We supply orthopaedic workshops with arm prostheses from a catalogue. They ask for a myoelectric prosthetic hand with its forearm socket, for adults who have lost the hand just above the wrist; this request is for the medium right one.

1. Volume: 120 a year.
2. Size: at most 195 mm from wrist seam to longest fingertip and 95 mm across the knuckles. Complete mass at most 750 g.
3. The stump ends 57 mm behind the wrist seam. It measures 54 x 58 mm at 23 mm from its end and 71 x 71 mm at 74 mm.
4. Hand and socket part at our usual 50 mm ring with four radial M4 screws. Our two skin electrodes measure 27 x 18 x 6 mm.
5. Grips: three-finger pinch, key grip, fist and pointing. At least 100 mm between thumb tip and index tip when open; fingers closed within 1.5 s.
6. Loads: 0.5 kg lifted on each digit's tip; 25 N held on a straight fingertip; a 100 N bag carried on the fingers, with the socket staying on the arm.
7. A closed grip holds without current, also with an empty battery.
8. Supply 7.4 V, at most 36 W. One charge lasts 16 hours with 500 grips. Charging is from a 12 V medical adapter, which must never be connected to the electrodes.
9. A cosmetic glove keeps water out.
10. A clinic can change a finger with hand tools. An overload should cost a cheap part, not a drive.
11. Parts cost at most 3,000 euros a set; tooling at most 10,000 euros in all.

We have a machine shop and an electronics bench. Our suppliers cast, forge, mould plastics and rubber, bend sheet and wire, print in several materials, cut gears, heat-treat, grind, anodise and paint.

**Design reasoning**

**What a fingertip asks of a knuckle**

Pointing and wrapping round an object need four fingers that move separately, and the thumb needs two axes. That makes six drives if each finger's tip bends together with its knuckle. A motor for every middle joint would add four more, with no room for them.

The longest finger has 50 mm from knuckle to middle joint and 41.5 mm from there to the pad. I let the tip turn 1.25 times as far as the knuckle, so a force on the pad counts at the knuckle with 50 + 2.25 x 41.5 = 143 mm. Half a kilogram then takes 4.9 N x 143 mm = 0.70 N m, and about 0.73 with the finger's weight and return spring. The 25 N on a straight tip take 3.6 N m. A bag that hangs at the middle joints takes 25 N x 50 mm = 1.25 N m per finger if they share it, so the fingertip case sizes the gears.

**A grip that holds by itself**

Motors in the palm could pull the fingers by cords. On a drum of 11 mm radius, about all that a finger's depth allows, 3.6 N m mean 330 N in a cord that stays loaded throughout a grip and creeps. Changing a finger would mean threading it again. I put each motor into its finger's first segment instead.

The hold could come from a brake. The index finger has 46 mm between joints, the middle joint needs 6.3, and drive and motor take 7.5 + 29 mm. About 3 mm are left, too little for a brake. A worm holds without one. The wheel stays fixed on the finger's base, and the worm walks round it with the finger.

The pair has module 0.5, one start and 20 teeth to the full circle, on 7.5 mm centres; wider centres would thicken the finger. The tangent of the lead angle is 0.5/5 = 0.10. With flank friction of only 0.06 and 0.04 at the thrust face, the resistance is 0.06/cos 25° + 0.04 x 2.25/2.5 = 0.102. It locks, but narrowly, so I want that tested under vibration.

A 10 mm coreless motor with a 125:1 gearhead gives 7.4 V / 3142 rad/s x 0.51 A x 125 x 0.73 x 20 x 0.35 = 0.77 N m rated, and 1.2 N m at its 0.83 A limit. The little finger has a shorter motor with 0.59 N m and needs 4.9 N x (40 + 2.25 x 31) mm = 0.54. The worm wastes two thirds of the power; that is the price of holding for nothing.

At 3.6 N m the wheel's teeth carry 3600/5 = 720 N. I estimate 640 MPa of bending if one tooth takes it all. Bronze, the usual partner of a steel worm, would yield. Hardened 42CrMo4 would stand the bending, but its flanks begin to yield at 2.2 GPa and would see about 3.1. So worm and wheel are bearing steel 100Cr6, hardened to 60 HRC, and the wheel has a throat that wraps the worm. This steel can rust, so both lie in grease. The worm runs in bronze on its own journals. Its thrust goes through a PTFE-faced liner, a washer and a shim into the gearhead's threaded nose, so the gearhead's shaft only turns it.

**Bending the tip**

A rigid link could couple the tip, but it would have to cross from the back of the knuckle to the palm side of the middle joint, past the motor, and it wouldn't give way. A 0.8 mm UHMWPE cord crosses easily. It runs from a fixed radius of 5 mm to one of 4 mm, which gives the 1.25. At 25 N on the tip it pulls 25 x 41.5/4 = 260 N. It breaks at 850 N, and its knot halves that, so it parts at about 41 N on the tip. That is the cheap part that an overload on a fingertip should cost. A torsion spring straightens the tip, and a hollow screw in the base sets the cord.

**Thumb and palm**

Both thumb axes use the finger's drive. A platform with two forks at right angles, 19 mm apart, joins them. With the thumb fully open and the swing at 40°, thumb tip and index pad stand about 125 mm apart.

The thumb has no cord that could part. A blow of 60 N on its tip would put 60 N x 98 mm = 5.9 N m on the swing's gears, as much as a finger's gears see when its cord parts. So the thumb's printed core has a round waist of 6 mm ahead of the motor, 36 mm behind the pad. At 48 MPa, usual for sintered PA12, it gives way at 6³/6 x 48 = 1730 N mm. That is 48 N on the tip, and 4.7 N m on the swing's gears. Index and middle finger, bent for a pinch, at their motors' limit press the thumb with 2 x 1.2 N m / 125 mm = 19 N, which puts 33 MPa on the waist. Its groove widens outward, so that the waist tears before the groove's sides meet, and the silicone cover keeps the broken end on the hand.

A printed palm could carry the fingers directly. But 25 N on a straight tip lever a finger's foot about its rear end with 25 x 121.5 mm = 3.0 N m, which puts about 320 N on the front M2.5 screw. A thread in nylon would creep under that. So a milled 6061 frame carries all drives, and the palm's shells cover it. Finger bases and drive housings are 7075.

The tooling limit settles the shells. Moulds for eight different painted shells, several with undercuts, would use it up. Sintered PA12 needs none and allows lips, posts and wells in one piece. Moulds remain only for the silicone covers and the button, which have simple shapes. Most metal pieces are turned or milled from stock. One gear set for all six axes makes batches of 720 a year.

**Behind the wrist**

Between the ring's end, 17 mm behind the seam, and the inner socket at 54 mm there are 37 mm. A pack beside the forearm could be larger, but would add its thickness to a socket 69 mm across. I take a two-cell pack of 21 x 31 x 40 mm and 800 mAh, crosswise ahead of the stump. The controller takes 10 mA x 16 h = 160 mAh, and 500 grips with six motors at 0.1 A for 2.6 s take 220. With the moments of tightening I estimate 480.

The main switch gives both poles of the pack either to the hand or to the charger, so the charger never reaches the electrodes.

The inner socket is a lacquered, airtight cup with a valve and a sealing sleeve. A pull of 100 N over a section of 3,400 mm² takes 0.3 bar. Its bore is oval against turning.

Each finger's motor has one six-core lead, which passes close to the knuckle's axis and has a slack bow in the palm. The wrist's two leads lie coiled, so that the hand can be drawn off and unplugged.

**Putting it together, and changing a finger**

The thumb goes onto the frame first, then palm and heel shells, the finished fingers, main board, wrist plate, socket and back shell. To change a finger, the clinic takes the back shell off, pulls one plug and undoes two M2.5 screws; the board stays in place.

**Check against the request**

- Size: met, 174 of 195 mm long and 83 of 95 mm across the knuckles.
- Mass: about 650 of 750 g with the sleeve but without the glove, an estimate to be weighed.
- Stump, ring and electrodes: met; the cup is shaped to the stump given, from 54 x 58 to 71 x 71 mm, the ring has 50 mm and four M4 screws, and the windows fit 27 x 18 mm.
- Grips: to be tested; the poses lie within the axes' ranges. Fingers and thumb share the same room, so the controller lets one side give way before the other runs through its range. Opening met, about 125 mm against 100.
- Closing: to be tested with the glove, which slows it. At 7.4 V with nothing in the hand, the bare fingers take 90° at 68°/s = 1.3 s of the 1.5; a nearly empty pack is slower, and too slow below about 6.6 V, where the controller should call for charging.
- 0.5 kg per tip: to be tested. The middle and little fingers have only 5% to spare, which a little more friction in the worm uses up, or the glove's stiffness. Lifting then takes more than the rated current, and the motor's heating has to be worked out. The thumb needs about 0.5 N m of its 0.77.
- 25 N on a straight tip: to be tested. At 3.6 N m the worm's flanks see about 3.1 GPa, and roller bearings of the same steel stand about 4.0 at rest. When the cord parts at 41 N the flanks see 3.1 x √(41/25) = 4.0 GPa, which leaves nothing to spare. A sharp tooth root may double the 640 MPa to 1280, and when the cord parts to 2 x 640 x 41/25 = 2100. That is near what steel of this hardness bears, and it cracks where a softer one would yield, so flanks and roots have to be tested at that load. Before that, the teeth need rounded roots and the cord a lower breaking load; the model has neither yet. The nylon first segment and its M2 screw to the drive housing carry the same load and need the same test. So does the cord, which can creep under its 260 N.
- 100 N bag: to be tested, above all the socket's hold on the arm.
- Holding without current: to be tested, as above.
- Power: met only with exact current limits. With 0.07 A for the boards, all six motors at their limits would take (5 x 0.83 + 0.68 + 0.07) A x 7.4 V = 36.3 W, and more from a full pack. So the controller runs at most five at once, while its worm holds the sixth axis: (5 x 0.83 + 0.07) A x 8.4 V = 35.4 W from a full pack. That leaves under 2% for the bridges' tolerance, so the controller must also cap the sum of the currents it reads.
- A day's charge: to be tested.
- Charging: met by the switch.
- Water: to be tested with the glove, which isn't in the model. The hand has no seals, and the glove must reach past the switch and the charging socket, about 50 mm behind the wrist.
- Finger change: met in layout.
- Cheap overload part: to be tested on the tips, missed further back. The cord's knot should part at 41 N on a fingertip, and the waist at 48 N on the thumb's. The waist also has to be tested for long use, as every pinch bends it, and its fatigue at 33 MPa worked out first. A blow further back loads the gears more before cord or waist gives, and can cost a drive. A part that gives there too has still to be worked out, and the model has none.
- Cost: not costed, neither the 3,000 euros a set nor the 10,000 for tooling; both need quotes. Shells without moulds, one shared gear set and bought gearmotors serve it.

Wear of the worm's flanks is the largest open question, and it needs a life test.

design.py (build123d, millimetres) builds the pieces and their assembly, and ends with product, the parts list, where each made piece names the folder of its shop programs. Its other words: bodies: what moves as one, the first standing still; joins: how the copies of a body hold; joints: a tree, each at 0 in the pose drawn; after: joints that move first; stops: copies that meet at the end of a range; couples: gears, screws, belts and cables; springs: their two ends; cables: drawn only; order: each copy with the way it comes from, and how far; show: about six seconds of the product at work; stands: false if it is held, hung or bolted down; mounted: what a wall, door or bench holds; carries: the load of its use; yearly: how many are made in a year; spec: the ratings, loads, sizes and flows of such a product; drives: what moves each axis; tools: tool points with their payload. Part 1 of 3:

FILE: design.py
"""Myoelectric prosthetic hand, right, with six worm drives, on a short socket.

Pieces of palm and socket are built in the hand's frame: origin in the middle of the wrist seam,
X toward the fingers, Y out of the palm, Z toward the thumb side.
Pieces of a digit are built about its pivot: X along it, Y toward its pad, Z along the pivot.
"""
import collections
import functools
import math

from build123d import *


# ---------------------------------------------------------------- skeleton
AXIS_HEIGHT = 42.2
FINGERS = ("index", "middle", "ring", "little")
KNUCKLES = ((73.5, -7, 28), (77, -12, 8), (75, -12, -12), (74, -9, -32))
FIRST_LENGTHS = (46, 50, 46, 40)
OPEN, CLOSED = -5, 85  # knuckle travel
INDEX_POSE, FIST_POSE = -2, 51
POSES = (INDEX_POSE, FIST_POSE, FIST_POSE, FIST_POSE)
TIP_OPEN = 5  # bend of the middle joint with the knuckle open
SWING_AT = (39.5, 14, 4)
PLATFORM_L = 19
SWING_POSE, SWING_RANGE = 40, (-20, 70)
THUMB_POSE, THUMB_RANGE = 9, (0, 60)

# ---------------------------------------------------------------- worm drive, alike in all six axes
# The throated wheel bears along a line: its flanks see 1.4 GPa at the rated torque, 1.8 at the peak, 3.1 under 25 N on a straight finger's tip
# and 4.0 when the wire parts. Roller bearings of the same steel stand about 4.0 at rest.
# One tooth alone, loaded near its tip, bends with 640 MPa under those 25 N, and with 1050 when the wire parts; a sharp root may double both.
MODULE, TEETH, PRESSURE_ANGLE, BACKLASH = 0.5, 20, 25, 0.02
WORM_PITCH_D, WORM_L, WORM_ADDENDUM, TIP_CLEARANCE = 5, 6, 0.3, 0.1  # stub teeth
LEAD = math.pi * MODULE
LEAD_ANGLE = math.degrees(math.atan(MODULE / WORM_PITCH_D))
FLANK_SLOPE = math.tan(math.radians(PRESSURE_ANGLE))
WORM_D, WORM_ROOT_D = WORM_PITCH_D + 2 * WORM_ADDENDUM, WORM_PITCH_D - 2 * (MODULE + TIP_CLEARANCE)
WORM_ROOT_W = LEAD / 2 + BACKLASH - (WORM_PITCH_D - WORM_ROOT_D) * FLANK_SLOPE
WHEEL_PITCH_R = MODULE * TEETH / 2
CENTRES = WHEEL_PITCH_R + WORM_PITCH_D / 2
JOURNAL_D, JOURNAL_L, WORM_NECK_D, WORM_NECK_L = 3.2, 2.3, 3.5, 1.6  # the neck ends inside its washer, clear of the gearhead with any shim
RUNNING_PLAY = 0.06  # up to half of it is lost where a bush is pressed in
WORM_BORE_D, WORM_SOCKET, WORM_PILOT_D = 2.2, (0, 3.3), 1.9  # the bore on both sides of the socket, its ends, and its pilot
SOCKET_PLAY = 0.12  # three times the play of the worm's neck and washer, so that no side load reaches the gearhead
WHEEL_R, WHEEL_W, WHEEL_FLAT, THROAT_R = 5.6, 5, 3.5, 2.5
WHEEL_GAPS = [(k + 0.5) * 360 / TEETH for k in range(-6, 4)]  # as far as any of the worms walks
CROWNING = 0.1  # the gaps fit a worm that much larger in radius, so that the ends of the teeth stay free
GAP_R = WORM_D / 2 + TIP_CLEARANCE + CROWNING
BUSH_D, BUSH_L, BUSH_FLANGE_D, BUSH_FLANGE_L, END_PLAY = 4.5, 1.9, 5.4, 0.75, 0.06
MOTOR_D, MOTOR_L, SHORT_MOTOR_L, MOTOR_FACE = 10, 29, 24, 7.5
SUPPLY_V, FULL_V, MOTOR_RPM, WINDING_OHMS, IDLE_AMPS, CLOSING_AMPS = 7.4, 8.4, 30000, 4, 0.03, 0.1
# With friction 0.08 on flanks and journals, in MoS2 grease, and 0.06 on the thrust liner; the drive still locks at 0.06 and 0.04.
GEARHEAD_EFFICIENCY, WORM_EFFICIENCY = 0.73, 0.35
Gearmotor = collections.namedtuple("Gearmotor", "name length ratio rated_amps peak_amps grams")
FINGER_MOTOR = Gearmotor("Gearmotor", MOTOR_L, 125, 0.54, 0.83, 13)  # 0.17 N m from the gearhead at the peak
LITTLE_MOTOR = Gearmotor("Short gearmotor", SHORT_MOTOR_L, 125, 0.42, 0.68, 11)
UNITS = (*[FINGER_MOTOR] * 3, LITTLE_MOTOR, *[FINGER_MOTOR] * 2)
NOSE_D, NOSE_PITCH, NOSE_L, NOSE_THREAD_L = 7, 0.5, 2.5, 3.3  # the gearhead's M7 x 0.5 nose
OUTPUT_D, OUTPUT_FLAT, OUTPUT_L = 2, 0.75, 4.8
WORM_PILOT_AT = (WORM_PILOT_D - OUTPUT_D - SOCKET_PLAY) / 2
SPANNER_FLATS, FLATS_AT, FLATS_L, SPANNER_R = 9, 8, 4, 9.5  # on the gearhead, and the head of their spanner
MOTOR_PLAY, MOTOR_RELIEF = 0.4, 0.6  # all round a motor, and more on the side that a grip bends toward it
LEAD_D, LEAD_WAY, LEAD_ROOM = 1.6, 2.2, 1.9  # six twisted AWG 30 cores of 0.53, their groove, and their room behind the motor
FINGER_LEAD_ANGLE, THUMB_LEAD_ANGLE, LEAD_EXIT = -58, -45, (1.6, -4.2)  # where a lead lies on its motor and leaves it
CHAMBER_D, CHAMBER_MOUTH_D = NOSE_D - NOSE_PITCH, NOSE_D + 0.2
CHAMBER_END = (WORM_L + END_PLAY) / 2 + BUSH_FLANGE_L
BUSH_SEAT_L = BUSH_L + 0.6
THRUST_LINER_D, THRUST_LINER_T = 5.5, 0.5
# Before a gearmotor goes in, the washer's depth under the housing's face and the length of the nose are gauged.
# The shim is their difference less the end play: 0.05 to 0.55 in steps of 0.05 take up 0.25 each way, and leave 0.035 to 0.085.
SHIM_D, SHIM_BORE, SHIM_T = 6, 4, 0.3
WASHER_SEAT = MOTOR_FACE - NOSE_L - SHIM_T
WASHER_D, WASHER_L = CHAMBER_D - 0.01, WASHER_SEAT - (WORM_L + END_PLAY) / 2 - THRUST_LINER_T
SHAFT_D, PIVOT_BUSH_D, PIVOT_BUSH_L, PIVOT_PRESS, SIDE_PLAY = 3, 5, 11.2, 0.02, 0.05
FORK_R, FORK_W, FORK_GAP, FORK_EDGE, STEM = 5.2, 11, WHEEL_W + 0.05, 1.3, 6
SHAFT_L, SHAFT_THREAD_L = 14, 5
CAP_HEAD_D, CAP_HEAD_L, CAP_SINK = 6, 1.5, 4.48
CAP_D, CAP_PLAY = 4.5, 0.02
PRESS = 0.03
LEAD_IN, TAP_ROOM = 0.3, 1
CLEARANCE = {2: 2.2, 2.5: 2.7, 3: 3.4, 4: 4.5}  # holes for screws, ISO 273

# ---------------------------------------------------------------- drive housings
HOUSING_W, DRUM_R, DRUM_EDGE = 15, 11.4, 3
BAND_R, BAND_W, BAND_EDGE, BAND_FALL = 12.9, 5.6, 2, 8
KNOB_R, KNOB_AT, KNOB_ANGLE = 2.1, 12.4, 172
TRIM_Z, TRIM_W, TRIM_DEPTH = 4.1, 0.4, 0.3  # the line on each side of the band
LUG_AT, LUG_R, LUG_HOLE = (-0.5, 10), 2.4, 2
DRUM_END = 163
CHEEK = ((-7, 4.5), (-2.9, 7), (-2.9, 10), (1.9, 10), (1.9, 8.3), (14, 5.6), (14, 2.6), (MOTOR_FACE, 2.6))
SHELF_Y, SHELF_T, SHELF_W, SHELF_END, SHELF_SCREW = CHEEK[6][1], 1.8, 11, 18, 14.5  # between the cheeks' tails, for the shell
POCKET_W, POCKET_FRONT, POCKET_FLOOR, POCKET_R = 11.4, 6.1, 5.8, 2.1
STOP_FLOOR, LEAD_SILL = 3.05, 3.5
LEAN, STEM_ANGLE = 8, 150  # the motor's lean in the finger, and the stem's way from the pivot
# A pocket's way out, where the ledge begins on which the stem stops a quarter turn from there, and where the sill ends. The encoder is zeroed on the ledge.
Pocket = collections.namedtuple("Pocket", "angle back sill")
FINGER_POCKET = Pocket(STEM_ANGLE - LEAN - OPEN - 90, 8, 6.8)
THUMB_POCKET, SWING_POCKET = Pocket(THUMB_RANGE[1], 5.4, 12), Pocket(SWING_RANGE[1], 5.4, 12)
GREASE_ANGLE, GREASE_D, GREASE_L = -112, 1, 3.5
INSIDE_R = 1.6
CHEEK_R, THUMB_CHEEK = 5.5, ((-8.1, 1.4), (-8.1, -5), (5, -9.3), (22, -9.3), (22, 3), (18, 6.5), (11, 6.5))
THUMB_BACK, THUMB_BACK_W = ((-8.1, -4), (-8.1, -9.5), (-5, -12), (MOTOR_FACE, -12), (MOTOR_FACE, -4)), 8.8
ROOT_SCREWS = ((9.5, -6.8), (19.5, -6.8))
SWING_BACK, SWING_END, SWING_LEDGE = 13.5, 8.5, (-7.5, -0.3)
SWING_HOLES, SWING_HOLE_L = [(s, w) for s in (-6, 4.5) for w in (-5.4, 5.4)], 4.8

# ---------------------------------------------------------------- fingers
FOOT_Y, FOOT_T, FOOT_END, FOOT_HOLES, GUSSET_ANGLE = 9, 5, 30, (21.5, 27), 115
# The wire is a heat-set UHMWPE cord of 850 N, with an eye in the tip and a stopper knot, its tail melted to a bead, in the tension screw.
# A firm grip pulls 90 N, and 25 N on the fingertip 260. The knot is the finger's breakaway: it halves the strength, and parts at about 41 N on the fingertip.
WIRE_D, BASE_WIRE_R, TIP_WIRE_R = 0.8, 5, 4
COUPLING = BASE_WIRE_R / TIP_WIRE_R
REBATE_R, REBATE_W = BASE_WIRE_R - WIRE_D / 2, 0.9
BASE_WIRE_Z = (FORK_W - REBATE_W) / 2
WIRE_HOLE_AT, WIRE_HOLE_D = (-4.7, 4.9), 2  # the wire runs straight through it and touches no edge
TENSION_AT, TENSION_LUG, TENSION_ROOM = (-8, 3.2), (5, 4), 3.2  # x and z of the screw, its lug, and the room for its nose
TENSION_D, TENSION_PITCH, TENSION_L, TENSION_OUT, TENSION_NECK = 3, 0.5, 6.5, 1, (2.3, 1)
TENSION_FLATS, TENSION_HEAD_L, TENSION_BORE, TENSION_MOUTH, KNOT_D, KNOT_L = 4, 3, 1.1, 1.9, 2.4, 2.2
BARREL_R, LINK_W, GROOVE_W, RIB_W = 6, 5.8, 0.9, 0.8
BARREL_W = LINK_W + 2 * (GROOVE_W + RIB_W)
GROOVE_Z = (LINK_W + GROOVE_W) / 2
TANG_L, TANG_H, TANG_SCREW = 17, 5.6, 13
MIDDLE_SHAFT_D, MIDDLE_SHAFT_L, MIDDLE_THREAD_L, SLEEVE_D, ARBOR_D, PULLEY_D = 4, 13, 5.8, 5.5, 7, 2 * TIP_WIRE_R - WIRE_D
SPRING_WIRE, SPRING_R, SPRING_PITCH, SPRING_TURNS, SPRING_PRELOAD = 0.5, 4.3, 0.56, 5, 80
SPRING_LEGS, SPRING_EXIT, SPRING_ROOM_R, SPRING_ROOM_L, LEG_SLOT_W = (6, 5.5), -60, 5, 3.1, 1.7
ANCHOR_D, ANCHOR_L, ANCHOR_HOLE_D, ANCHOR_AT, ANCHOR_ANGLE, EYE_FLAT = 1.6, 4, 1.65, 4.35, -62, 2.85
ANCHOR_PITCH, ANCHOR_THREAD_L, ANCHOR_SUNK = 0.35, 3.5, ANCHOR_L - GROOVE_W - RIB_W
FORK_END_R, SHELL_WALL, MOTOR_WALL, PRINT_PLAY = 5.8, 1.4, 0.9, 0.2
LOBE_AT, LOBE_R, NOTCH_R, NICK_D = (0, -2), 6.6, 5, 3.6
TAIL_LIP, TAIL_LIP_Z, TAIL_LIP_W, TAIL_LIP_R = ((4.5, 7.9), (14.2, 5.8), (14.2, -1), (17, -1), (17, 6), (14.8, 8.5), (4.5, 10)), 7, 2.4, 0.9  # the shell's rim round each tail of the housing
COVER_START, COVER_WALL = 6.3, 1.6
STRETCH, BEAD_GRIP, BEAD_X, BEAD_L, BEAD_WAIST = 0.2, 0.04, 8, 2, (8.8, 9.6, 3.6)  # a cover is tighter than its core, and its bead lies in a groove
# Rows of a skin: x, back, pad side, half width, fullness of the back, fullness of the pad side.
ROOT_ROWS = ((-8, -13, 10.5, 9, 4.5, 4.5), (2, -13, 10.5, 9, 4.5, 4.5), (10, -12.6, 10, 8.9, 3.4, 3.6), (22, -10.9, 7.8, 8.2, 2.9, 2.8))
NECK_ROWS = ((-7, -8.1, 6, 7.3, 3, 2.8), (0, -6.9, 6.2, 7, 4, 4), (7, -6.6, 6.2, 6.9, 4, 4))  # from the middle joint
TIP_ROWS = ((COVER_START, -6.6, 6.5, 7, 2.6, 2.4), (14, -7.2, 7.2, 7.4, 2.5, 2.3), (23, -7, 7, 7.3, 2.4, 2.3), (33, -4.8, 8.4, 7.1, 2.4, 2.3), (41.5, -2.4, 10.6, 7, 2.4, 2.3))
LITTLE_TIP_ROWS = ((COVER_START, -6.4, 6.3, 6.8, 2.6, 2.4), (12, -6.7, 6.7, 7, 2.5, 2.3), (19, -6.4, 6.5, 6.8, 2.4, 2.3), (25, -4.2, 7.8, 6.4, 2.4, 2.3), (31, -2.2, 9.2, 6.1, 2.4, 2.3))
TIP_DOME, CORE_SCREW_Z = 6, 4.9

# ---------------------------------------------------------------- thumb
THUMB_ROOT_ROWS = ((0, -14.4, 10.5, 10.7, 2.5, 3), (9, -15.8, 12, 11.2, 2.5, 3), (18, -17.6, 11, 11.2, 2.4, 3), (25, -18.7, 5.6, 10.4, 2.2, 2.2), (34.8, -19.4, 4.6, 11.7, 2.1, 2.1))
THUMB_ROWS = ((35, -18.8, 4, 11.2, 2.1, 2.1), (46, -17.8, 3, 10.4, 2.1, 2.1), (61, -17.6, 2, 9.9, 2.2, 2.2), (73, -17.6, 1.8, 9.7, 2.2, 2.2), (81.5, -17, 1.8, 9.4, 2.2, 2.2))
THUMB_HEEL, THUMB_DOME, THUMB_WALL = 13, 10, 2
THUMB_FLAT_AT, THUMB_FLAT_ANGLE, THUMB_TWIST, THUMB_VENT_AT, THUMB_VENT_D = (88, -6), 42, 22, (-5.6, 0), 1.3
THUMB_SCREW_AT, COVER_SCREW_SUNK, ROOT_SCREW_Z = (45, 3), 2.3, 10.5
THUMB_WAIST_AT, THUMB_WAIST = 52, ((6, 1), (30, 5))  # diameter and half width of the waist's groove, at its floor and beyond the skin
NECK_START, NECK_W, COLLAR_W, COLLAR_L = 24.5, 13, 15.4, 3
NECK_PLAY, COLLAR_ROOM = 0.05, 0.3  # snug at the sides, where the root's halves spring; free behind the collar, where they can't
MOUTH_LIP_R = 9.5  # on the lead's side, where the lead passes between root and swing housing

# ---------------------------------------------------------------- palm
WRIST_R, SEAM_GAP = 27, 0.2
# x, back, palm side, little-finger side, thumb side, fullness of the back, of the palm side, widest line
PALM_ROWS = ((0, -26.5, 26.5, -26.5, 26.5, 2, 2, 0), (6, -25.7, 26.5, -27, 28.5, 2.05, 2.1, 0), (13, -23.8, 26.5, -29.5, 33.5, 2.35, 2.6, 1), (21, -22.8, 26.5, -33, 38, 2.65, 2.9, 2),
             (30, -22.8, 24, -36, 40.5, 2.95, 3.2, 2), (41, -23.4, 17.5, -39, 41, 3.3, 3.6, 0), (50, -24.2, 16.5, -41, 41, 3.8, 3.8, -2), (56, -24.8, 16, -42.2, 41, 4.1, 4, -3))
# How far the rim over the knuckles reaches: z, x.
BROW = ((-43, 62), (-24, 62.5), (-11, 61), (-2, 66), (8, 66), (17, 66), (29, 61), (35, 61.5), (39, 64), (41, 68))
BROW_W, PALM_FRONT, PALM_WALL = (5, 3.2), 59.8, 2
KNUCKLE_PLAY = 0.5  # under the rim, round the path of each knuckle's knob and lugs
SEAM_Y, SEAM_SLOPE, HEEL_END, LIP_H = 11.5, 7.7, 33, 1.5
PRY_AT, PRY_D = (65, 39.8), 2.4  # x and floor of the notch where the seam meets the rim
WELL = ((14, -12), (60, -12), (60, 60), (-12.3, 60), (-12.3, 14), (-6, 4), (4, -6))  # room for the thumb's root
WELL_X, WELL_R, WELL_WALL = (22, 75), 4.5, 1.3  # the well runs out through the front wall, where the thumb lies in the key grip
DISH_AT, DISH_L, DISH_W, DISH_Y = 27, 28, 21, -21.9
BUTTON_X, BUTTON_D, BUTTON_PROUD = 31, 13, 0.5
BUTTON_FLANGE_D, BUTTON_SEAT, BUTTON_BOARD_Y, BUTTON_SCREWS, KEY_H, KEY_GAP = 15.6, -20.2, -17, (-11, 11), 1.6, 0.2
BUTTON_BOARD, BUTTON_PADS = (17, 28), [(-6.5, z) for z in (-11.5, -9.5, -7.5)]
BACK_SCREW, BACK_SCREW_SEAT = (55.8, -0.5), -22.9
PALM_SCREWS, PALM_SCREW_SEAT = ((54, -23), (53.5, -4.8)), 8
HEEL_SCREW, HEEL_SCREW_SEAT = (24, -17), 2.5
POST_D = 6.6
PAD_AT, PAD_SIZE, PAD_Y, PAD_T = (49.5, -18), (16, 22), 15.8, 1.5
LAMP_AT, LAMP_LEAN = (17.2, 2, 32.4), 35
WRIST_SCREW_X, WRIST_SCREW_R = 3.8, (26.6, 27.4, 26.2, 26.8)
QUARTERS = (0, 90, 180, 270)

# ---------------------------------------------------------------- frame, wrist, boards
FRAME_BACK, FRAME_FRONT, FRAME_START, FRAME_END = -4, 6, 6, 57.8
FRAME_WEB, FRAME_GROOVE = SWING_AT[1] - SWING_BACK, FRAME_FRONT - FRAME_BACK + 0.1
FRAME_OUTLINE = ((FRAME_START, -17), (14, -19), (42, -33), (45, -36.8), (FRAME_END, -36.8), (FRAME_END, 33.5), (40, 33.5), (14, 19), (FRAME_START, 17))
FRAME_BAR = ((45, -45), (70, -45), (70, 45), (40, 45), (40, 22.5), (47.5, 16), (47.5, -5), (45, -8))
FRAME_ROOT_END, FRAME_R = 16, 3.2
FRAME_WINDOWS = (((18, -12), (30, -12), (30, 14), (18, 14)), ((34, -24), (43, -24), (43, -6), (34, -6)))
FRAME_BOLTS, FRAME_BOLT_Y, FRAME_BOLT_L = (-11, 11), 1, 7.5
PLATE_D, PLATE_FLATS, PLATE_FRONT, PLATE_RIM_T, PLATE_FLOOR = 46.6, 45, 7.5, 0.8, 1.5
WRIST_HOLE_L = (6.4, 6.4, 8.4, 6.4)  # the one at the back runs out into the leads' way
SPIGOT_D, SPIGOT_BORE, SPIGOT_END, WRIST_WAY, WRIST_WAY_Y = 45, 35, -13, (18, 11), -10.5
RING_D, RING_END, RING_BORE, RING_FLANGE_T = 50, -17, 36, 3.5  # 50 mm lamination ring
BOARD_Y, BOARD_T = -7, 1
BOARD_OUTLINE = ((10.5, -21.5), (21, -28), (44, -28), (44, 30), (21, 30), (10.5, 21.5))
BOARD_HOLES = ((21, 18), (31, -22), (38, 26))
# Sockets on the main board: x, z, turn.
MOTOR_SOCKETS = ((41, 16.5, 270), (41, 5.5, 270), (41, -5.5, 270), (41, -16.5, 270), (28, 26.8, 0), (22.5, -22.8, 180))
WRIST_SOCKET, BUTTON_SOCKET = (14, 8.6, 270), (14, -16, 90)
LAMP_SOCKET, POWER_LEAD = (14, 16, 90), (14, 0, 180)
# The wrist's power lead runs from pin to like pin: the poles of pins 1 to 4 on both boards, and their pitch on each.
POWER_POLES, POWER_PITCH, XH_PITCH = ("minus", "minus", "plus", "plus"), 2, 2.5
SH_H, SH_W, XH_H, XH_W, BLADE_SIZE = 4.3, 2.9, 8.6, 5.75, (9.25, 3.2, 4.3)  # JST SH and XH, Molex PicoBlade
# The supply board in the socket, and its sockets: x, y, turn.
SUPPLY_CORNER, SUPPLY_T, SUPPLY_POST, SUPPLY_HOLES = ((12.5, 11.3), (4, 16.4)), 1.6, 2.5, ((0, -12.8), (0, 12.8))
PACK_SOCKET, POWER_SOCKET, SWITCH_LEAD = (-8.5, 0, 90), (5.2, 0, 90), (10.5, 0, 0)
ELECTRODE_SOCKETS, HAND_SOCKET, PORT_SOCKET = ((6.4, -11, 0), (-6.4, -11, 0)), (6.4, 11, 180), (-6.4, 11, 180)

# ---------------------------------------------------------------- socket
SOCKET_PROFILE = ((-PLATE_RIM_T, WRIST_R), (-20, 28.8), (-45, 32.2), (-70, 34.4))
SOCKET_WALL = 2.4
SOCKET_SCREW_X, SOCKET_SCREW_R, RIM_SCREW_X, RIM_SCREW_R = -8.5, 28, -65, 34.4
PORT_X, PORT_R, PORT_WALL = -50, 31, 2.5
SWITCH_X, SWITCH_ANGLE, SWITCH_R, SWITCH_SCREW_R, SWITCH_SCREWS = -48, 50, 29.4, 33, (-7.5, 7.5)
CUFF_PROFILE = ((-70.2, 32.8), (-100, 36), (-130, 38.5), (-180, 42))  # the white sleeve
CUFF_T = 1.4
LINER_PROFILE = [(x, r - CUFF_T) for x, r in CUFF_PROFILE[:3]]
LINER_SEAT_R, LINER_SEAT_END, LINER_BOTTOM = LINER_PROFILE[0][1], -60, -54
LINER_DOME_R, RIM_INSERT_L, RIM_HOLE_L = 86, 3, 4.1
# The stump as x and its half sizes across Y and Z; each wearer's comes from a cast
STUMP, STUMP_DOME = ((-131, 35.4, 35.6), (-122, 31.4, 34.4), (-102, 29.1, 32.7), (-80, 27, 29)), 23
VALVE_ANGLE, VALVE_D, VALVE_L, VENT_D = 315, 5, 4, 3
ELECTRODE, ELECTRODE_X, ELECTRODE_R, ELECTRODE_LEAN, ELECTRODE_CORNER = (27, 18, 6), -102, 33.2, 5.5, 2
MOUNT_W, MOUNT_H, MOUNT_SUNK, MOUNT_SQUEEZE = 2, 3, 0.6, 0.3  # the electrode's elastic frame
GROOVE_ANGLE, GROOVE_SPAN, GROOVE_DEPTH = 10, 3.4, 1.8  # for the electrode's lead
BATTERY, BATTERY_PAD, BATTERY_PAD_T, PAD_SQUEEZED = (21, 31, 40), (23, 38), 3, 2  # 26 cm3 hold 5.9 Wh
CRADLE_WALL, CRADLE_LIP, CRADLE_SCREWS, CRADLE_TURN = 1.5, 0.5, ((20, -8), (-20, 8)), 45
BATTERY_X = RING_END - CRADLE_WALL - PAD_SQUEEZED

BELOW = (Align.CENTER, Align.CENTER, Align.MAX)
ABOVE = (Align.CENTER, Align.CENTER, Align.MIN)
SIDES = (Rot(0, 0, 0), Rot(180, 0, 0))


# ================================================================ helpers
def polar(r, angle):
    return r * math.cos(math.radians(angle)), r * math.sin(math.radians(angle))


def level(y):
    """The plane at that y, drawn in x and z; it faces the back of the hand."""
    return Plane.XZ.offset(-y)


def radial(x, r, angle):
    """A seat on the forearm that faces outward; angle 0 is the palm side, 90 the thumb side."""
    return Plane((x, *polar(r, angle)), (1, 0, 0), (0, *polar(1, angle))).location


def blend(rows, x):
    """The row at x, on curves that pass through the given rows and never overshoot them."""
    x = min(max(x, rows[0][0]), rows[-1][0])
    rates = [[(v - u) / (b[0] - a[0]) for u, v in zip(a, b)] for a, b in zip(rows, rows[1:])]
    slopes = [rates[0], *([2 * p * q / (p + q) if p * q > 0 else 0 for p, q in zip(a, b)] for a, b in zip(rates, rates[1:])), rates[-1]]
    k = max(i for i in range(len(rates)) if rows[i][0] <= x)
    h = rows[k + 1][0] - rows[k][0]
    t = (x - rows[k][0]) / h
    return [(1 + 2 * t) * (1 - t) ** 2 * a + t * (1 - t) ** 2 * h * p + t * t * (3 - 2 * t) * b + t * t * (t - 1) * h * q
            for a, b, p, q in zip(rows[k], rows[k + 1], slopes[k], slopes[k + 1])]


def girth(x, y0, y1, z0, z1, back, pad, mid, count):
    """Points round a section at x; a fullness of 2 is an ellipse, 4 nearly a rounded box."""
    points = []
    for k in range(count):
        c, s = polar(1, 360 * k / count - 45)
        n = pad if c > 0 else back
        r = (abs(c) ** n + abs(s) ** n) ** (-1 / n)
        points.append(Vector(x, mid + r * c * (y1 - mid if c > 0 else mid - y0), (z0 + z1) / 2 + r * s * (z1 - z0) / 2))
    return points


def lofted(girths):
    """A smooth solid through the girths, whose first and last lie flat across X."""
    skin = Face.make_surface_from_array_of_points([[*g, g[0]] for g in girths], tol=0.04, min_deg=3, max_deg=3)
    ends = [Face(Wire([edge])) for edge in skin.edges() if (edge @ 0 - edge @ 1).length < 0.001]
    return Solid(Shell([skin, *ends])).fix()


@functools.cache
def limb(rows, wall=0, heel=0, dome=0, span=None):
    """A digit's skin, or with wall the room under it; heel and dome round its two ends over that length."""
    first, last = span or (rows[0][0], rows[-1][0])
    count = round((last - first) / 1.2)
    laid = [(x, *blend(rows, x)[1:]) for x in (first + (last - first) * k / count for k in range(count + 1))]
    laid = [(x, y0 + wall, y1 - wall, w - wall, back, pad) for x, y0, y1, w, back, pad in laid]

    def cap(row, before, depth, full):
        x, y0, y1, w, back, pad = row
        drift = (y0 + y1 - before[1] - before[2]) / 2 / (x - before[0])
        for angle in range(5, 86, 5):
            c, s = polar(1, angle)
            r = (c ** full + s ** full) ** (-1 / full)
            mid, half = (y0 + y1) / 2 + drift * depth * r * s, (y1 - y0) / 2 * r * c
            yield x + depth * r * s, mid - half, mid + half, w * r * c, back, pad

    start = list(cap(laid[0], laid[1], wall - heel, 2.2))[::-1] if heel else []
    end = list(cap(laid[-1], laid[-2], dome - wall, 2.2)) if dome else []
    return lofted([girth(x, y0, y1, -w, w, back, pad, (y0 + y1) / 2, 72) for x, y0, y1, w, back, pad in start + laid + end])


@functools.cache
def palm_body(wall=0):
    """The palm's skin with the rolled rim over the knuckles, or with wall the room under it."""
    def row(x):
        r, a, b = blend(PALM_ROWS, x), blend(PALM_ROWS, x - 1), blend(PALM_ROWS, x + 1)
        return [x, *(r[i] + wall * math.hypot(1, (b[i] - a[i]) / 2) * (1 if i % 2 else -1) for i in range(1, 5)), *r[5:]]

    first, last = (-1, PALM_FRONT - 0.8 * wall) if wall else (0, PALM_ROWS[-1][0])
    girths = [girth(*row(first + (last - first) * k / 45), 128) for k in range(46)]
    if not wall:
        x, y0, y1, z0, z1, *shape = row(last)
        least = min(b[1] for b in BROW)
        reach = [least + (blend(BROW, p.Z)[1] - least) * blend(((0, 1), (4, 1), (y1 - 2, 0), (y1, 0)), p.Y)[1] for p in girths[-1]]
        for t in (k / 24 for k in range(1, 25)):  # the rim rolls forward, inward and back to the front wall
            dy, dz = (t * t * (2.4 - 1.4 * t) * w for w in BROW_W)
            points = girth(x, y0 + dy, y1 - dy, z0 + dz, z1 - dz, *shape, 128)
            girths.append([Vector(x + (PALM_FRONT - x) * t + 4 * t * (1 - t) * (r - (x + PALM_FRONT) / 2), p.Y, p.Z) for p, r in zip(points, reach)])
    return lofted(girths)


def outline(points, radius=0):
    """A polygon with rounded corners."""
    with BuildSketch() as sketch:
        area = sum(a[0] * b[1] - a[1] * b[0] for a, b in zip(points, (*points[1:], points[0])))
        Polygon(*(points if area > 0 else points[::-1]), align=None)
        if radius:
            fillet(sketch.vertices(), radius)
    return sketch.sketch


def turned(*points):
    """Half a section through the Z axis, from (diameter, z) corners."""
    return Plane.XZ * outline([(d / 2, z) for d, z in points])


def corners(sketch, *spots):
    return [sketch.vertices().sort_by_distance((*spot, 0))[0] for spot in spots]


def rod(a, b, d):
    way = Vector(b) - Vector(a)
    return Solid.make_cylinder(d / 2, way.length, Plane(a, z_dir=way))


def drilled(d, depth, core=None):
    """A blind hole down from the origin, with the point of its drill; a tapped one has a deeper core."""
    below = [(core, -depth), (core, -depth - TAP_ROOM)] if core else []
    last, end = ((d, -depth), *below)[-1]
    return Solid.revolve(turned((0, 0), (d, 0), (d, -depth), *below, (0, end - 0.18 * last)).face(), 360, Axis.Z)


def countersunk(d, depth):
    """The seat of an ISO 10642 screw whose head's top lies at the origin."""
    head, hole = 2.24 * d + 0.04, 1.12 * d
    return Solid.revolve(turned((0, 4), (head, 4), (head, 0.02), (hole, 0.02 - (head - hole) / 2), (hole, -depth), (0, -depth)).face(), 360, Axis.Z)


def lead_ins(d, width):
    """The chamfers at both mouths of a bore along Z."""
    cone = Solid.make_cone(d / 2 - LEAD_IN, d / 2 + 2 * LEAD_IN, 3 * LEAD_IN)
    return [side * Pos(0, 0, width / 2 - 2 * LEAD_IN) * cone for side in SIDES]


def bend_of(knuckle):
    """The middle joint's angle for that angle of the knuckle."""
    return TIP_OPEN + COUPLING * (knuckle - OPEN)


def worm_plane(s):
    """Across the worm's axis, facing the motor."""
    return Plane((s, -CENTRES, 0), (0, 1, 0), (1, 0, 0))


def lead_spot(angle):
    """Where a lead lies on its motor, as y and z."""
    y, z = polar((MOTOR_D + LEAD_D) / 2 + 0.1, angle)
    return y - CENTRES, z


def slot(a, b, width):
    """A slot whose round ends lie about a and b."""
    with BuildSketch() as sketch:
        SlotCenterPoint((Vector(a) + Vector(b)) / 2, b, width)
    return sketch.sketch


# ================================================================ worm drive
def worm_blank():
    """Diameter and place of the blank's corners, from the journal's end to the motor's."""
    half, journal, neck = WORM_L / 2, JOURNAL_D - RUNNING_PLAY, WORM_NECK_D - RUNNING_PLAY / 2
    return ((journal - 0.4, -half - JOURNAL_L), (journal, 0.2 - half - JOURNAL_L), (journal, -half), (WORM_D - 0.8, -half), (WORM_D, 0.4 - half),
            (WORM_D, half - 0.4), (WORM_D - 0.8, half), (neck, half), (neck, half + WORM_NECK_L - 0.2), (neck - 0.4, half + WORM_NECK_L))


def make_worm():
    """Runs on its own two journals, so that the gearhead's shaft only turns it. It is hollow from end to end, and its socket is broached through."""
    depth = (WORM_D - WORM_ROOT_D) / 2 + 0.1
    top = WORM_ROOT_W / 2 + depth * FLANK_SLOPE
    gap = turned((WORM_ROOT_D, -WORM_ROOT_W / 2), (WORM_ROOT_D + 2 * depth, -top), (WORM_ROOT_D + 2 * depth, top), (WORM_ROOT_D, WORM_ROOT_W / 2))
    turn = sweep(gap, Helix(LEAD, LEAD, WORM_PITCH_D / 2), is_frenet=True)
    blank, (floor, mouth) = worm_blank(), WORM_SOCKET
    with BuildPart() as worm:
        revolve(turned(*blank, (WORM_BORE_D, blank[-1][1]), (WORM_BORE_D, mouth), (0, mouth), (0, floor), (WORM_BORE_D, floor), (WORM_BORE_D, blank[0][1])), Axis.Z)
        for k in range(-3, 3):
            add(Pos(0, 0, k * LEAD) * turn, mode=Mode.SUBTRACT)
        with BuildSketch(Plane.XY.offset(floor)):
            Circle((OUTPUT_D + SOCKET_PLAY) / 2)
            split(bisect_by=Plane.YZ.offset(OUTPUT_FLAT + SOCKET_PLAY / 2), keep=Keep.BOTTOM)
            with Locations((WORM_PILOT_AT, 0)):
                Circle(WORM_PILOT_D / 2)
        extrude(amount=mouth - floor, mode=Mode.SUBTRACT)
    return worm.part


def gap_floor(z):
    """How far from the wheel's axis a gap's floor lies at that height: it curves round the worm."""
    return CENTRES + CROWNING - math.sqrt(GAP_R ** 2 - z ** 2)


def gap_flank(r, z, side):
    """The point at that radius and height up to which the worm's thread clears the gap on +X as it rolls by."""
    worm_r, reached = WORM_PITCH_D / 2 + CROWNING, []
    widest = math.degrees(math.acos(min(1, gap_floor(z) / r)))
    for roll in (widest * k / 200 for k in range(-200, 201)):
        x, y = polar(r, roll)
        inward = CENTRES + CROWNING - x
        thread_half = (LEAD / 2 + BACKLASH) / 2 - (math.hypot(inward, z) - worm_r) * FLANK_SLOPE
        advance = worm_r * math.atan2(z, inward) * MODULE / WORM_PITCH_D
        reached.append(roll + math.degrees((thread_half + side * advance - y) / WHEEL_PITCH_R))
    return Vector(*polar(r, side * max(reached)), z)


def wheel_gap():
    """A crescent that runs out before the wheel's faces."""
    with BuildPart() as gap:
        for z in ((WHEEL_W / 2 - 0.1) * k / 6 for k in range(-6, 7)):
            radii = [gap_floor(z) + (WHEEL_R + 0.4 - gap_floor(z)) * (k / 7) ** 1.5 for k in range(8)]
            flanks = [[tuple(gap_flank(r, z, side))[:2] for r in radii] for side in (-1, 1)]
            with BuildSketch(Plane.XY.offset(z)):
                with BuildLine():
                    Line(flanks[1][0], flanks[0][0])
                    add(Edge.make_spline(flanks[0], parameters=list(range(8))))
                    Line(flanks[0][-1], flanks[1][-1])
                    add(Edge.make_spline(flanks[1][::-1], parameters=list(range(8))))
                make_face()
        loft()
    return gap.part


def make_worm_wheel():
    """A throated sector of hardened steel: its flanks wrap the worm, and the rim joins its teeth at both ends. Its ground flat lies on the floor of the fork, which takes the torque."""
    gap, land = wheel_gap(), WHEEL_W / 2 - LEAD_IN
    beyond = ((-WHEEL_FLAT, land), (1 - WHEEL_FLAT, land + 1), (-2 * WHEEL_R, land + 1))
    with BuildPart() as wheel:
        Cylinder(WHEEL_R, WHEEL_W, rotation=(0, 0, 180))
        Torus(WHEEL_PITCH_R + MODULE + THROAT_R, THROAT_R, rotation=(0, 0, 180), mode=Mode.SUBTRACT)
        Hole(PIVOT_BUSH_D / 2)
        add(lead_ins(PIVOT_BUSH_D, WHEEL_W), mode=Mode.SUBTRACT)
        extrude(Plane.XZ * outline((*beyond, *((x, -z) for x, z in beyond[::-1]))), 2 * WHEEL_R, both=True, mode=Mode.SUBTRACT)
        for angle in WHEEL_GAPS:
            add(gap, rotation=(0, 0, angle), mode=Mode.SUBTRACT)
    return wheel.part


def make_worm_bush():
    seat = BUSH_D + PRESS
    with BuildPart() as bush:
        revolve(turned((JOURNAL_D, BUSH_FLANGE_L), (BUSH_FLANGE_D, BUSH_FLANGE_L), (BUSH_FLANGE_D, 0), (seat, 0), (seat, LEAD_IN - BUSH_L),
                       (seat - LEAD_IN, -BUSH_L), (JOURNAL_D, -BUSH_L)), Axis.Z)
    return bush.part


def make_thrust_washer():
    """Carries the worm's neck; the thrust liner turns with the worm and slides on its face. The shim behind it sets the end play."""
    rim = WASHER_D - 2 * LEAD_IN
    with BuildPart() as washer:
        revolve(turned((WORM_NECK_D, 0), (WASHER_D, 0), (WASHER_D, LEAD_IN - WASHER_L), (rim, -WASHER_L), (WORM_NECK_D + 0.2, -WASHER_L), (WORM_NECK_D, 0.1 - WASHER_L)), Axis.Z)
    return washer.part


def make_pivot_bush():
    """The digit's bearing, pressed through fork and wheel. That closes its bore by 0.013 to 0.02, and leaves the shaft 0.04 of play or more.

    A knock of 30 N on the fingertip's side presses it with 45 MPa.
    """
    end, seat, bore = PIVOT_BUSH_L / 2, PIVOT_BUSH_D + PIVOT_PRESS, SHAFT_D + RUNNING_PLAY
    half = ((seat, end - 2 * LEAD_IN), (seat - LEAD_IN, end), (bore + 2 * LEAD_IN, end), (bore, end - LEAD_IN))
    with BuildPart() as bush:
        revolve(turned(*half, *((d, -z) for d, z in half[::-1])), Axis.Z)
    return bush.part


def make_knuckle_shaft():
    with BuildPart() as shaft:
        Cylinder(SHAFT_D / 2, SHAFT_L)
        chamfer(shaft.edges().filter_by(GeomType.CIRCLE), 0.15)
        Hole(1.6 / 2)
        with Locations(*(side * Pos(0, 0, SHAFT_L / 2) for side in SIDES)):
            Hole(2 / 2, SHAFT_THREAD_L)  # M2
    return shaft.part


def make_pivot_cap():
    """Centres the shaft in the housing's cheek and pins the shell. It seats on the shaft's end, so its screw leaves the bush free."""
    body, nose, shaft_end = CAP_D - CAP_PLAY, (PIVOT_BUSH_L - HOUSING_W) / 2 + SIDE_PLAY, (SHAFT_L - HOUSING_W) / 2
    with BuildPart() as cap:
        revolve(turned((0, CAP_HEAD_L), (CAP_HEAD_D - 0.4, CAP_HEAD_L), (CAP_HEAD_D, CAP_HEAD_L - 0.2), (CAP_HEAD_D, 0), (body, 0), (body, nose + LEAD_IN),
                       (body - 0.4, nose), (SHAFT_D, nose), (SHAFT_D, shaft_end), (0, shaft_end)), Axis.Z)
        with Locations((0, 0, CAP_HEAD_L)):
            CounterSinkHole(CLEARANCE[2] / 2, CAP_SINK / 2, counter_sink_angle=90)
    return cap.part


def pocket_plane(angle, height=0):
    """Faces out of a housing's pocket; its x points toward the motor's side."""
    return Plane((*polar(height, angle), 0), (*polar(1, angle - 90), 0), (*polar(1, angle), 0))


def drive_room(angle, back, sill):
    """What every drive housing has inside: the fork's pocket with its stop, the worm's chamber, the motor's thread, the caps' seats."""
    with BuildPart() as room:
        with BuildSketch(pocket_plane(angle, -POCKET_FLOOR)):
            with Locations(((POCKET_FRONT - back) / 2, 0)):
                RectangleRounded(POCKET_FRONT + back, POCKET_W, POCKET_R)
        extrude(amount=30)
        with BuildSketch(pocket_plane(angle, -STOP_FLOOR)):
            Rectangle(20, POCKET_W, align=(Align.MAX, Align.CENTER))
        extrude(amount=30)
        with BuildSketch(pocket_plane(angle, LEAD_SILL)):
            RectangleRounded(2 * sill, POCKET_W, POCKET_R)
        extrude(amount=30)
        with Locations(worm_plane(MOTOR_FACE)):
            Cylinder(NOSE_D / 2, NOSE_THREAD_L, align=BELOW)
            Cone(0, CHAMBER_MOUTH_D / 2, CHAMBER_MOUTH_D / 2, align=BELOW)
            Cylinder(CHAMBER_D / 2, MOTOR_FACE + CHAMBER_END, align=BELOW)
            Cylinder(BUSH_D / 2, MOTOR_FACE + CHAMBER_END + BUSH_SEAT_L, align=BELOW)
        Cylinder(CAP_D / 2, HOUSING_W)
        add(lead_ins(CAP_D, HOUSING_W))
    return room.part


def crest(r):
    """Where a knuckle's round of radius r leaves its circle, and where it ends at the motor's face."""
    x, y = polar(r, BAND_FALL - 90)
    return (x, y), (MOTOR_FACE, y + (MOTOR_FACE - x) * math.tan(math.radians(BAND_FALL)))


def drum_outline():
    with BuildSketch() as sketch:
        with BuildLine():
            ThreePointArc(polar(DRUM_R, DRUM_END), polar(DRUM_R, -135), crest(DRUM_R)[0])
            Polyline(*crest(DRUM_R), *CHEEK[:2:-1])
            ThreePointArc(CHEEK[3], (LUG_AT[0], LUG_AT[1] + LUG_R), CHEEK[2])
            Polyline(*CHEEK[2::-1], polar(DRUM_R, DRUM_END))
        make_face()
        fillet(corners(sketch, *(CHEEK[k] for k in (0, 1, 4, 5, 7))), INSIDE_R)
    return sketch.sketch


def band_outline():
    with BuildSketch() as sketch:
        with BuildLine():
            ThreePointArc(polar(BAND_R, KNOB_ANGLE), polar(BAND_R, -135), crest(BAND_R)[0])
            Polyline(*crest(BAND_R), (MOTOR_FACE, 0), (0, 0), polar(BAND_R, KNOB_ANGLE))
        make_face()
        with Locations(polar(KNOB_AT - 3, KNOB_ANGLE)):
            SlotCenterToCenter(6, 2 * KNOB_R, rotation=KNOB_ANGLE)
        fillet(corners(sketch, polar(BAND_R, KNOB_ANGLE + 10)), INSIDE_R)
    return sketch.sketch


SHELF_SEAT = Pos(SHELF_SCREW, SHELF_Y + SHELF_T) * Rot(-90, 0, 0)
GREASE_HOLE = Plane(polar(BAND_R, GREASE_ANGLE), (0, 0, 1), Vector(polar(BAND_R, GREASE_ANGLE)) + (0, CENTRES)).location  # aims at the worm's middle


def shelf_outline():
    with BuildSketch() as sketch:
        with Locations((SHELF_END, SHELF_Y)):
            Rectangle(SHELF_END - MOTOR_FACE, SHELF_T, align=(Align.MAX, Align.MIN))
    return sketch.sketch


def make_knuckle_housing():
    """Polished drum with a raised band over the worm. The segment's shell is screwed to the shelf between its two tails."""
    with BuildPart() as band:
        extrude(band_outline(), BAND_W / 2, both=True)
        rim = band.edges().filter_by(Plane.XY)
        fillet([e for e in rim if math.hypot((e @ 0.5).X, (e @ 0.5).Y) > DRUM_R - 2 and (e @ 0.5).X < MOTOR_FACE - 1], BAND_EDGE)
    edge = HOUSING_W / 2 - DRUM_EDGE
    with BuildSketch(Plane((0, 0, 0), (*polar(1, BAND_FALL - 90), 0), (*polar(1, BAND_FALL + 180), 0))) as shoulder:
        with Locations((DRUM_R - DRUM_EDGE, edge)):
            Rectangle(DRUM_EDGE + 1, DRUM_EDGE + 1, align=Align.MIN)
            Circle(DRUM_EDGE, mode=Mode.SUBTRACT)
        with Locations((DRUM_R - TRIM_DEPTH, TRIM_Z)):
            Rectangle(TRIM_DEPTH + 1, TRIM_W, align=(Align.MIN, Align.CENTER))
    with BuildPart() as rounding:
        revolve(shoulder.sketch, Axis((0, 0, 0), (0, 0, -1)), BAND_FALL + 270 - DRUM_END + 20)
        extrude(shoulder.sketch, -MOTOR_FACE)
    with BuildPart() as housing:
        extrude(drum_outline(), HOUSING_W / 2, both=True)
        add(rounding.part, mode=Mode.SUBTRACT)
        add(rounding.part.mirror(Plane.XY), mode=Mode.SUBTRACT)
        add(band.part)
        extrude(shelf_outline(), SHELF_W / 2, both=True)
        add(drive_room(*FINGER_POCKET), mode=Mode.SUBTRACT)
        with Locations((MOTOR_FACE, SHELF_Y + SHELF_T)):
            Box(SHELF_END, SHELF_END, POCKET_W, align=(Align.MIN, Align.MIN, Align.CENTER), mode=Mode.SUBTRACT)
        add(SHELF_SEAT * countersunk(2, 2 * SHELF_T), mode=Mode.SUBTRACT)
        with Locations(LUG_AT):
            Hole(LUG_HOLE / 2)
        add(rod((0, *WIRE_HOLE_AT), (MOTOR_FACE, *WIRE_HOLE_AT), WIRE_HOLE_D), mode=Mode.SUBTRACT)
        add(GREASE_HOLE * rod((0, 0, 1), (0, 0, -GREASE_L), GREASE_D), mode=Mode.SUBTRACT)
    return housing.part


def thumb_cheek_outline():
    with BuildSketch() as sketch:
        with BuildLine():
            Polyline(polar(CHEEK_R, 125), *THUMB_CHEEK, polar(CHEEK_R, 96))
            ThreePointArc(*(polar(CHEEK_R, angle) for angle in (96, 110, 125)))
        make_face()
    return sketch.sketch


def thumb_housing_outline():
    """A notch in each cheek lets the spanner onto the gearhead's flats."""
    with BuildSketch() as sketch:
        add(thumb_cheek_outline())
        with Locations((MOTOR_FACE + FLATS_AT + FLATS_L / 2, -CENTRES)):
            RectangleRounded(FLATS_L + 1, 2 * SPANNER_R, INSIDE_R, align=(Align.MAX, Align.CENTER), mode=Mode.SUBTRACT)
    return sketch.sketch

def make_thumb_housing():
    with BuildPart() as housing:
        extrude(thumb_housing_outline(), HOUSING_W / 2, both=True)
        extrude(outline(THUMB_BACK), THUMB_BACK_W / 2, both=True)
        add(drive_room(*THUMB_POCKET), mode=Mode.SUBTRACT)
        with Locations(worm_plane(MOTOR_FACE)):
            Box(40, POCKET_W, 20, align=ABOVE, mode=Mode.SUBTRACT)
        with Locations(*ROOT_SCREWS):
            Hole(2 / 2)  # M2
    return housing.part


def swing_housing_outline():
    with BuildSketch() as sketch:
        with BuildLine():
            Polyline(polar(CHEEK_R, 140), SWING_LEDGE, (-SWING_END, -3.5), (-SWING_END, -SWING_BACK), (MOTOR_FACE, -SWING_BACK), (MOTOR_FACE, 0.2), polar(CHEEK_R, 45))
            ThreePointArc(polar(CHEEK_R, 45), (0, CHEEK_R), polar(CHEEK_R, 140))
        make_face()
    return sketch.sketch


def make_swing_housing():
    with BuildPart() as housing:
        extrude(swing_housing_outline(), HOUSING_W / 2, both=True)
        add(drive_room(*SWING_POCKET), mode=Mode.SUBTRACT)
        with Locations(level(-SWING_BACK)), Locations(*SWING_HOLES):
            add(drilled(2, SWING_HOLE_L, 1.6), mode=Mode.SUBTRACT)  # M2
    return housing.part


def fork_head(rebate=False):
    """Its rims are chamfered to clear the pocket's round corners; on a finger one is rebated instead, as the wire's fixed pulley."""
    half = FORK_W / 2
    rim = ((2 * FORK_R, half - FORK_EDGE), (2 * (FORK_R - FORK_EDGE), half), (0, half))
    step = ((2 * FORK_R, half - REBATE_W), (2 * REBATE_R, half - REBATE_W), (2 * REBATE_R, half), (0, half))
    with BuildPart() as head:
        revolve(turned(*((d, -z) for d, z in rim[::-1]), *(step if rebate else rim)), Axis.Z)
    return head.part


def fork_room():
    """The bush's seat and the wheel's slot; the stem lies toward -X."""
    with BuildPart() as room:
        Cylinder(PIVOT_BUSH_D / 2, FORK_W)
        add(lead_ins(PIVOT_BUSH_D, FORK_W))
        with Locations((-WHEEL_FLAT, 0, 0)):
            Box(2 * FORK_R, 3 * FORK_R, FORK_GAP, align=(Align.MIN, Align.CENTER, Align.CENTER))
    return room.part


TENSION_SEAT = Pos(TENSION_AT[0], FOOT_Y, TENSION_AT[1]) * Rot(-90, 0, 0)


def base_outline():
    c, s = polar(1, STEM_ANGLE)
    top, front = FOOT_Y - FOOT_T, TENSION_AT[0] + TENSION_LUG[0] / 2
    instep, gusset = ((top * c - STEM / 2) / s, top), polar(FORK_R, GUSSET_ANGLE)
    neck = math.degrees(math.asin(STEM / 2 / FORK_R))
    with BuildSketch() as sketch:
        add(outline((gusset, (front, FOOT_Y), (-FOOT_END, FOOT_Y), (-FOOT_END, top), instep, polar(STEM / 2, STEM_ANGLE + 90))))
        Circle(FORK_R, mode=Mode.ADD)
        fillet(corners(sketch, instep, gusset, polar(FORK_R, STEM_ANGLE + neck)), INSIDE_R)
    return sketch.sketch


def tension_lug_outline():
    with BuildSketch() as sketch:
        with Locations((TENSION_AT[0], FOOT_Y)):
            Rectangle(*TENSION_LUG, align=(Align.CENTER, Align.MAX))
    return sketch.sketch


def tension_room_ends():
    return [(TENSION_AT[0] + x, FOOT_Y - TENSION_LUG[1] - TENSION_ROOM / 2) for x in (-TENSION_D / 2, TENSION_D / 3)]


def make_finger_base():
    """Foot, stem and fork, and the lug for the wire's tension screw."""
    with BuildPart() as base:
        extrude(Pos(0, 0, -STEM / 2) * base_outline(), STEM)
        add(fork_head(rebate=True))
        add(Rot(0, 0, STEM_ANGLE - 180) * fork_room(), mode=Mode.SUBTRACT)
        extrude(tension_lug_outline(), FORK_W / 2)
        extrude(Pos(0, 0, TENSION_AT[1] - TENSION_ROOM / 2) * slot(*tension_room_ends(), TENSION_ROOM), STEM, mode=Mode.SUBTRACT)
        with Locations(TENSION_SEAT):
            Hole(TENSION_D / 2, TENSION_LUG[1] + TAP_ROOM)  # M3
        with Locations(level(FOOT_Y)), Locations(*((-x, 0) for x in FOOT_HOLES)):
            Hole(CLEARANCE[2.5] / 2)
    return base.part


def platform_outline():
    """One fork's head and the neck, seen along that fork's pivot."""
    with BuildSketch() as sketch:
        Circle(FORK_R)
        Rectangle(PLATFORM_L / 2, STEM, align=(Align.MAX, Align.CENTER))
        fillet(corners(sketch, (-FORK_R, STEM / 2), (-FORK_R, -STEM / 2)), INSIDE_R)
    return sketch.sketch


FAR_FORK = Plane((-PLATFORM_L, 0, 0), (-1, 0, 0), (0, 1, 0)).location


def make_thumb_platform():
    """Two forks at right angles: one swings in the palm, the other carries the thumb."""
    with BuildPart() as fork:
        extrude(Pos(0, 0, -STEM / 2) * platform_outline(), STEM)
        add(fork_head())
        add(fork_room(), mode=Mode.SUBTRACT)
    with BuildPart() as platform:
        with Locations(Location(), FAR_FORK):
            add(fork.part)
    return platform.part


# ================================================================ fingers
def make_tension_screw():
    """Hollow; the wire runs through it, and its knot lies in the head, which a nut driver reaches from the palm side while the finger is open.

    Its 3.5 mm of travel set the tip's bend over 50 degrees, 7 a turn. A nylon patch on the thread keeps the setting.
    """
    neck_d, neck_l = TENSION_NECK
    with BuildPart() as part:
        with BuildSketch():
            RegularPolygon(TENSION_FLATS / 2, 6, major_radius=False)
        extrude(amount=TENSION_HEAD_L)
        revolve(turned((0, 0), (neck_d, 0), (neck_d, -neck_l), (TENSION_D, -neck_l), (TENSION_D, LEAD_IN - TENSION_L), (TENSION_D - 2 * LEAD_IN, -TENSION_L), (0, -TENSION_L)), Axis.Z)
        with Locations((0, 0, TENSION_HEAD_L)):
            Hole(KNOT_D / 2, KNOT_L)
        with Locations(SIDES[1] * Pos(0, 0, TENSION_L)):
            CounterSinkHole(TENSION_BORE / 2, TENSION_MOUTH / 2, counter_sink_angle=60)
    return part.part


def wire_span(length):
    """The wire's free run in a first segment, from the back of the fixed pulley to the pad side of the tip's."""
    slope = math.degrees(math.asin((BASE_WIRE_R + TIP_WIRE_R) / length))
    return Vector(*polar(BASE_WIRE_R, slope - 90), BASE_WIRE_Z), Vector(length, 0, GROOVE_Z) + Vector(polar(TIP_WIRE_R, slope + 90))


def housing_seat():
    """What a shell leaves free for the knuckle housing; it bears on the face and the shelf, and its back ends in a round notch about the band."""
    face, tail, wide = MOTOR_FACE, CHEEK[6], HOUSING_W + 2 * PRINT_PLAY
    with BuildPart() as seat:
        with BuildSketch(Plane.YZ.rotated((0, 0, BAND_FALL))):
            RectangleRounded(2 * (DRUM_R + PRINT_PLAY), wide, DRUM_EDGE)
        extrude(amount=20, both=True)
        split(bisect_by=Plane.YZ.offset(face), keep=Keep.BOTTOM)
        with BuildSketch(Plane.XZ), Locations((face, 0)):
            RectangleRounded(30, wide, NOTCH_R, align=(Align.MAX, Align.CENTER))
        extrude(amount=20)
        cheeks = ((-20, 0), (face, 0), (face, SHELF_Y - 1.8), (face + 1.8, SHELF_Y), (tail[0] + PRINT_PLAY, SHELF_Y), (tail[0] + PRINT_PLAY, 20), (-20, 20))
        extrude(outline(cheeks), wide / 2, both=True)
        with Locations((0, SHELF_Y)):
            Box(SHELF_END + 2 * PRINT_PLAY, 10, SHELF_W + 4 * PRINT_PLAY, align=(Align.MIN, Align.MIN, Align.CENTER))
    return seat.part


def segment_shell(length, motor):
    """First segment: slides over the motor and its lead without touching the motor.

    It butts on the housing's face, is screwed to its shelf, and has two reamed eyes on the pivot caps. A full grip puts 80 N on screw and eyes together.
    """
    lean, motor_end = Rot(0, 0, LEAN), MOTOR_FACE + motor
    over_motor = (MOTOR_D / 2 + CENTRES + MOTOR_PLAY + MOTOR_WALL) / math.cos(math.radians(LEAN))
    x, back, *rest = NECK_ROWS[0]
    neck = (length + x, min(back, (length + x) * math.tan(math.radians(LEAN)) - over_motor), *rest)
    rows = (*ROOT_ROWS, neck, *((length + x, *rest) for x, *rest in NECK_ROWS[1:]))
    with BuildSketch() as side:
        add(outline(((0, LOBE_AT[1] - LOBE_R), (3, -8.8), (5, -9.6), (6, -16), (length - 9, -16), (length, -FORK_END_R), (length, FORK_END_R),
                     (length - 3, FORK_END_R), (length - 3, 14), (15.5, 14), (13, LOBE_AT[1] + LOBE_R), (0, LOBE_AT[1] + LOBE_R))))
        with Locations(LOBE_AT):
            Circle(LOBE_R)
        with Locations((length, 0)):
            Circle(FORK_END_R)
    with BuildPart() as shell:
        add(limb(rows))
        extrude(side.sketch, 12, both=True, mode=Mode.INTERSECT)
        add(limb(rows, SHELL_WALL, span=(SHELF_END + 1.5, motor_end - 3.5)), mode=Mode.SUBTRACT)
        add(lean * housing_seat(), mode=Mode.SUBTRACT)
        for z in (-TAIL_LIP_Z, TAIL_LIP_Z):
            extrude(lean * Pos(0, 0, z) * outline(TAIL_LIP, TAIL_LIP_R), TAIL_LIP_W / 2, both=True)
        add(lean * rod((MOTOR_FACE, -CENTRES), (MOTOR_FACE, -2 * DRUM_R), NICK_D), mode=Mode.SUBTRACT)  # the gearhead shows in it
        extrude(lean * (Plane.YZ * slot((-CENTRES, 0), (MOTOR_RELIEF - CENTRES, 0), MOTOR_D + 2 * MOTOR_PLAY)), motor_end + MOTOR_PLAY, mode=Mode.SUBTRACT)
        add(lean * rod((SHELF_SCREW, SHELF_Y), (SHELF_SCREW, -CENTRES), 3), mode=Mode.SUBTRACT)  # insert M2
        add(rod(*wire_span(length), WIRE_D + 1), mode=Mode.SUBTRACT)
        # The lead's groove is open to the motor's bore from end to end, so that the shell goes on with the plug in place.
        beside = lead_spot(FINGER_LEAD_ANGLE)
        extrude(lean * (Plane.YZ * slot((-CENTRES, 0), beside, LEAD_WAY)), motor_end + LEAD_ROOM, mode=Mode.SUBTRACT)
        extrude(lean * (Plane.YZ * slot(beside, (CHEEK[6][1], LEAD_EXIT[1]), LEAD_WAY + 0.4)), CHEEK[6][0] + 3, mode=Mode.SUBTRACT)
        Cylinder(CAP_HEAD_D / 2, 30, mode=Mode.SUBTRACT)
        # fork of the middle joint
        with BuildSketch(Pos(length, 0)):
            Circle(BARREL_R + 0.3)
            add(outline(((-1.6, -12), (10, -12), (10, 12), (-6, 12), (-6, 1), (-1.6, 1))))
        extrude(amount=BARREL_W / 2 + PRINT_PLAY, both=True, mode=Mode.SUBTRACT)
        with BuildSketch(Plane(Pos(length, 0) * Rot(0, 0, bend_of(CLOSED)) * Plane.YZ.offset(COVER_START - 0.3).location)):
            RectangleRounded(14.2, 14.8, 5.8)  # room for the folded tip
        extrude(amount=12, mode=Mode.SUBTRACT)
        add(rod((length, -SPRING_R - 0.2, -GROOVE_Z), (length - SPRING_LEGS[0] - 1.2, -SPRING_R - 0.2, -GROOVE_Z), SPRING_WIRE + 0.7), mode=Mode.SUBTRACT)
        with Locations((length, 0)):
            Cylinder(MIDDLE_SHAFT_D / 2, 30, mode=Mode.SUBTRACT)
            with Locations(*((0, 0, way * (MIDDLE_SHAFT_L / 2 + 1)) for way in (-1, 1))):
                Cylinder(5.4 / 2, 2, mode=Mode.SUBTRACT)
    return shell.part


def make_segment_shell():
    return segment_shell(FIRST_LENGTHS[0], MOTOR_L)
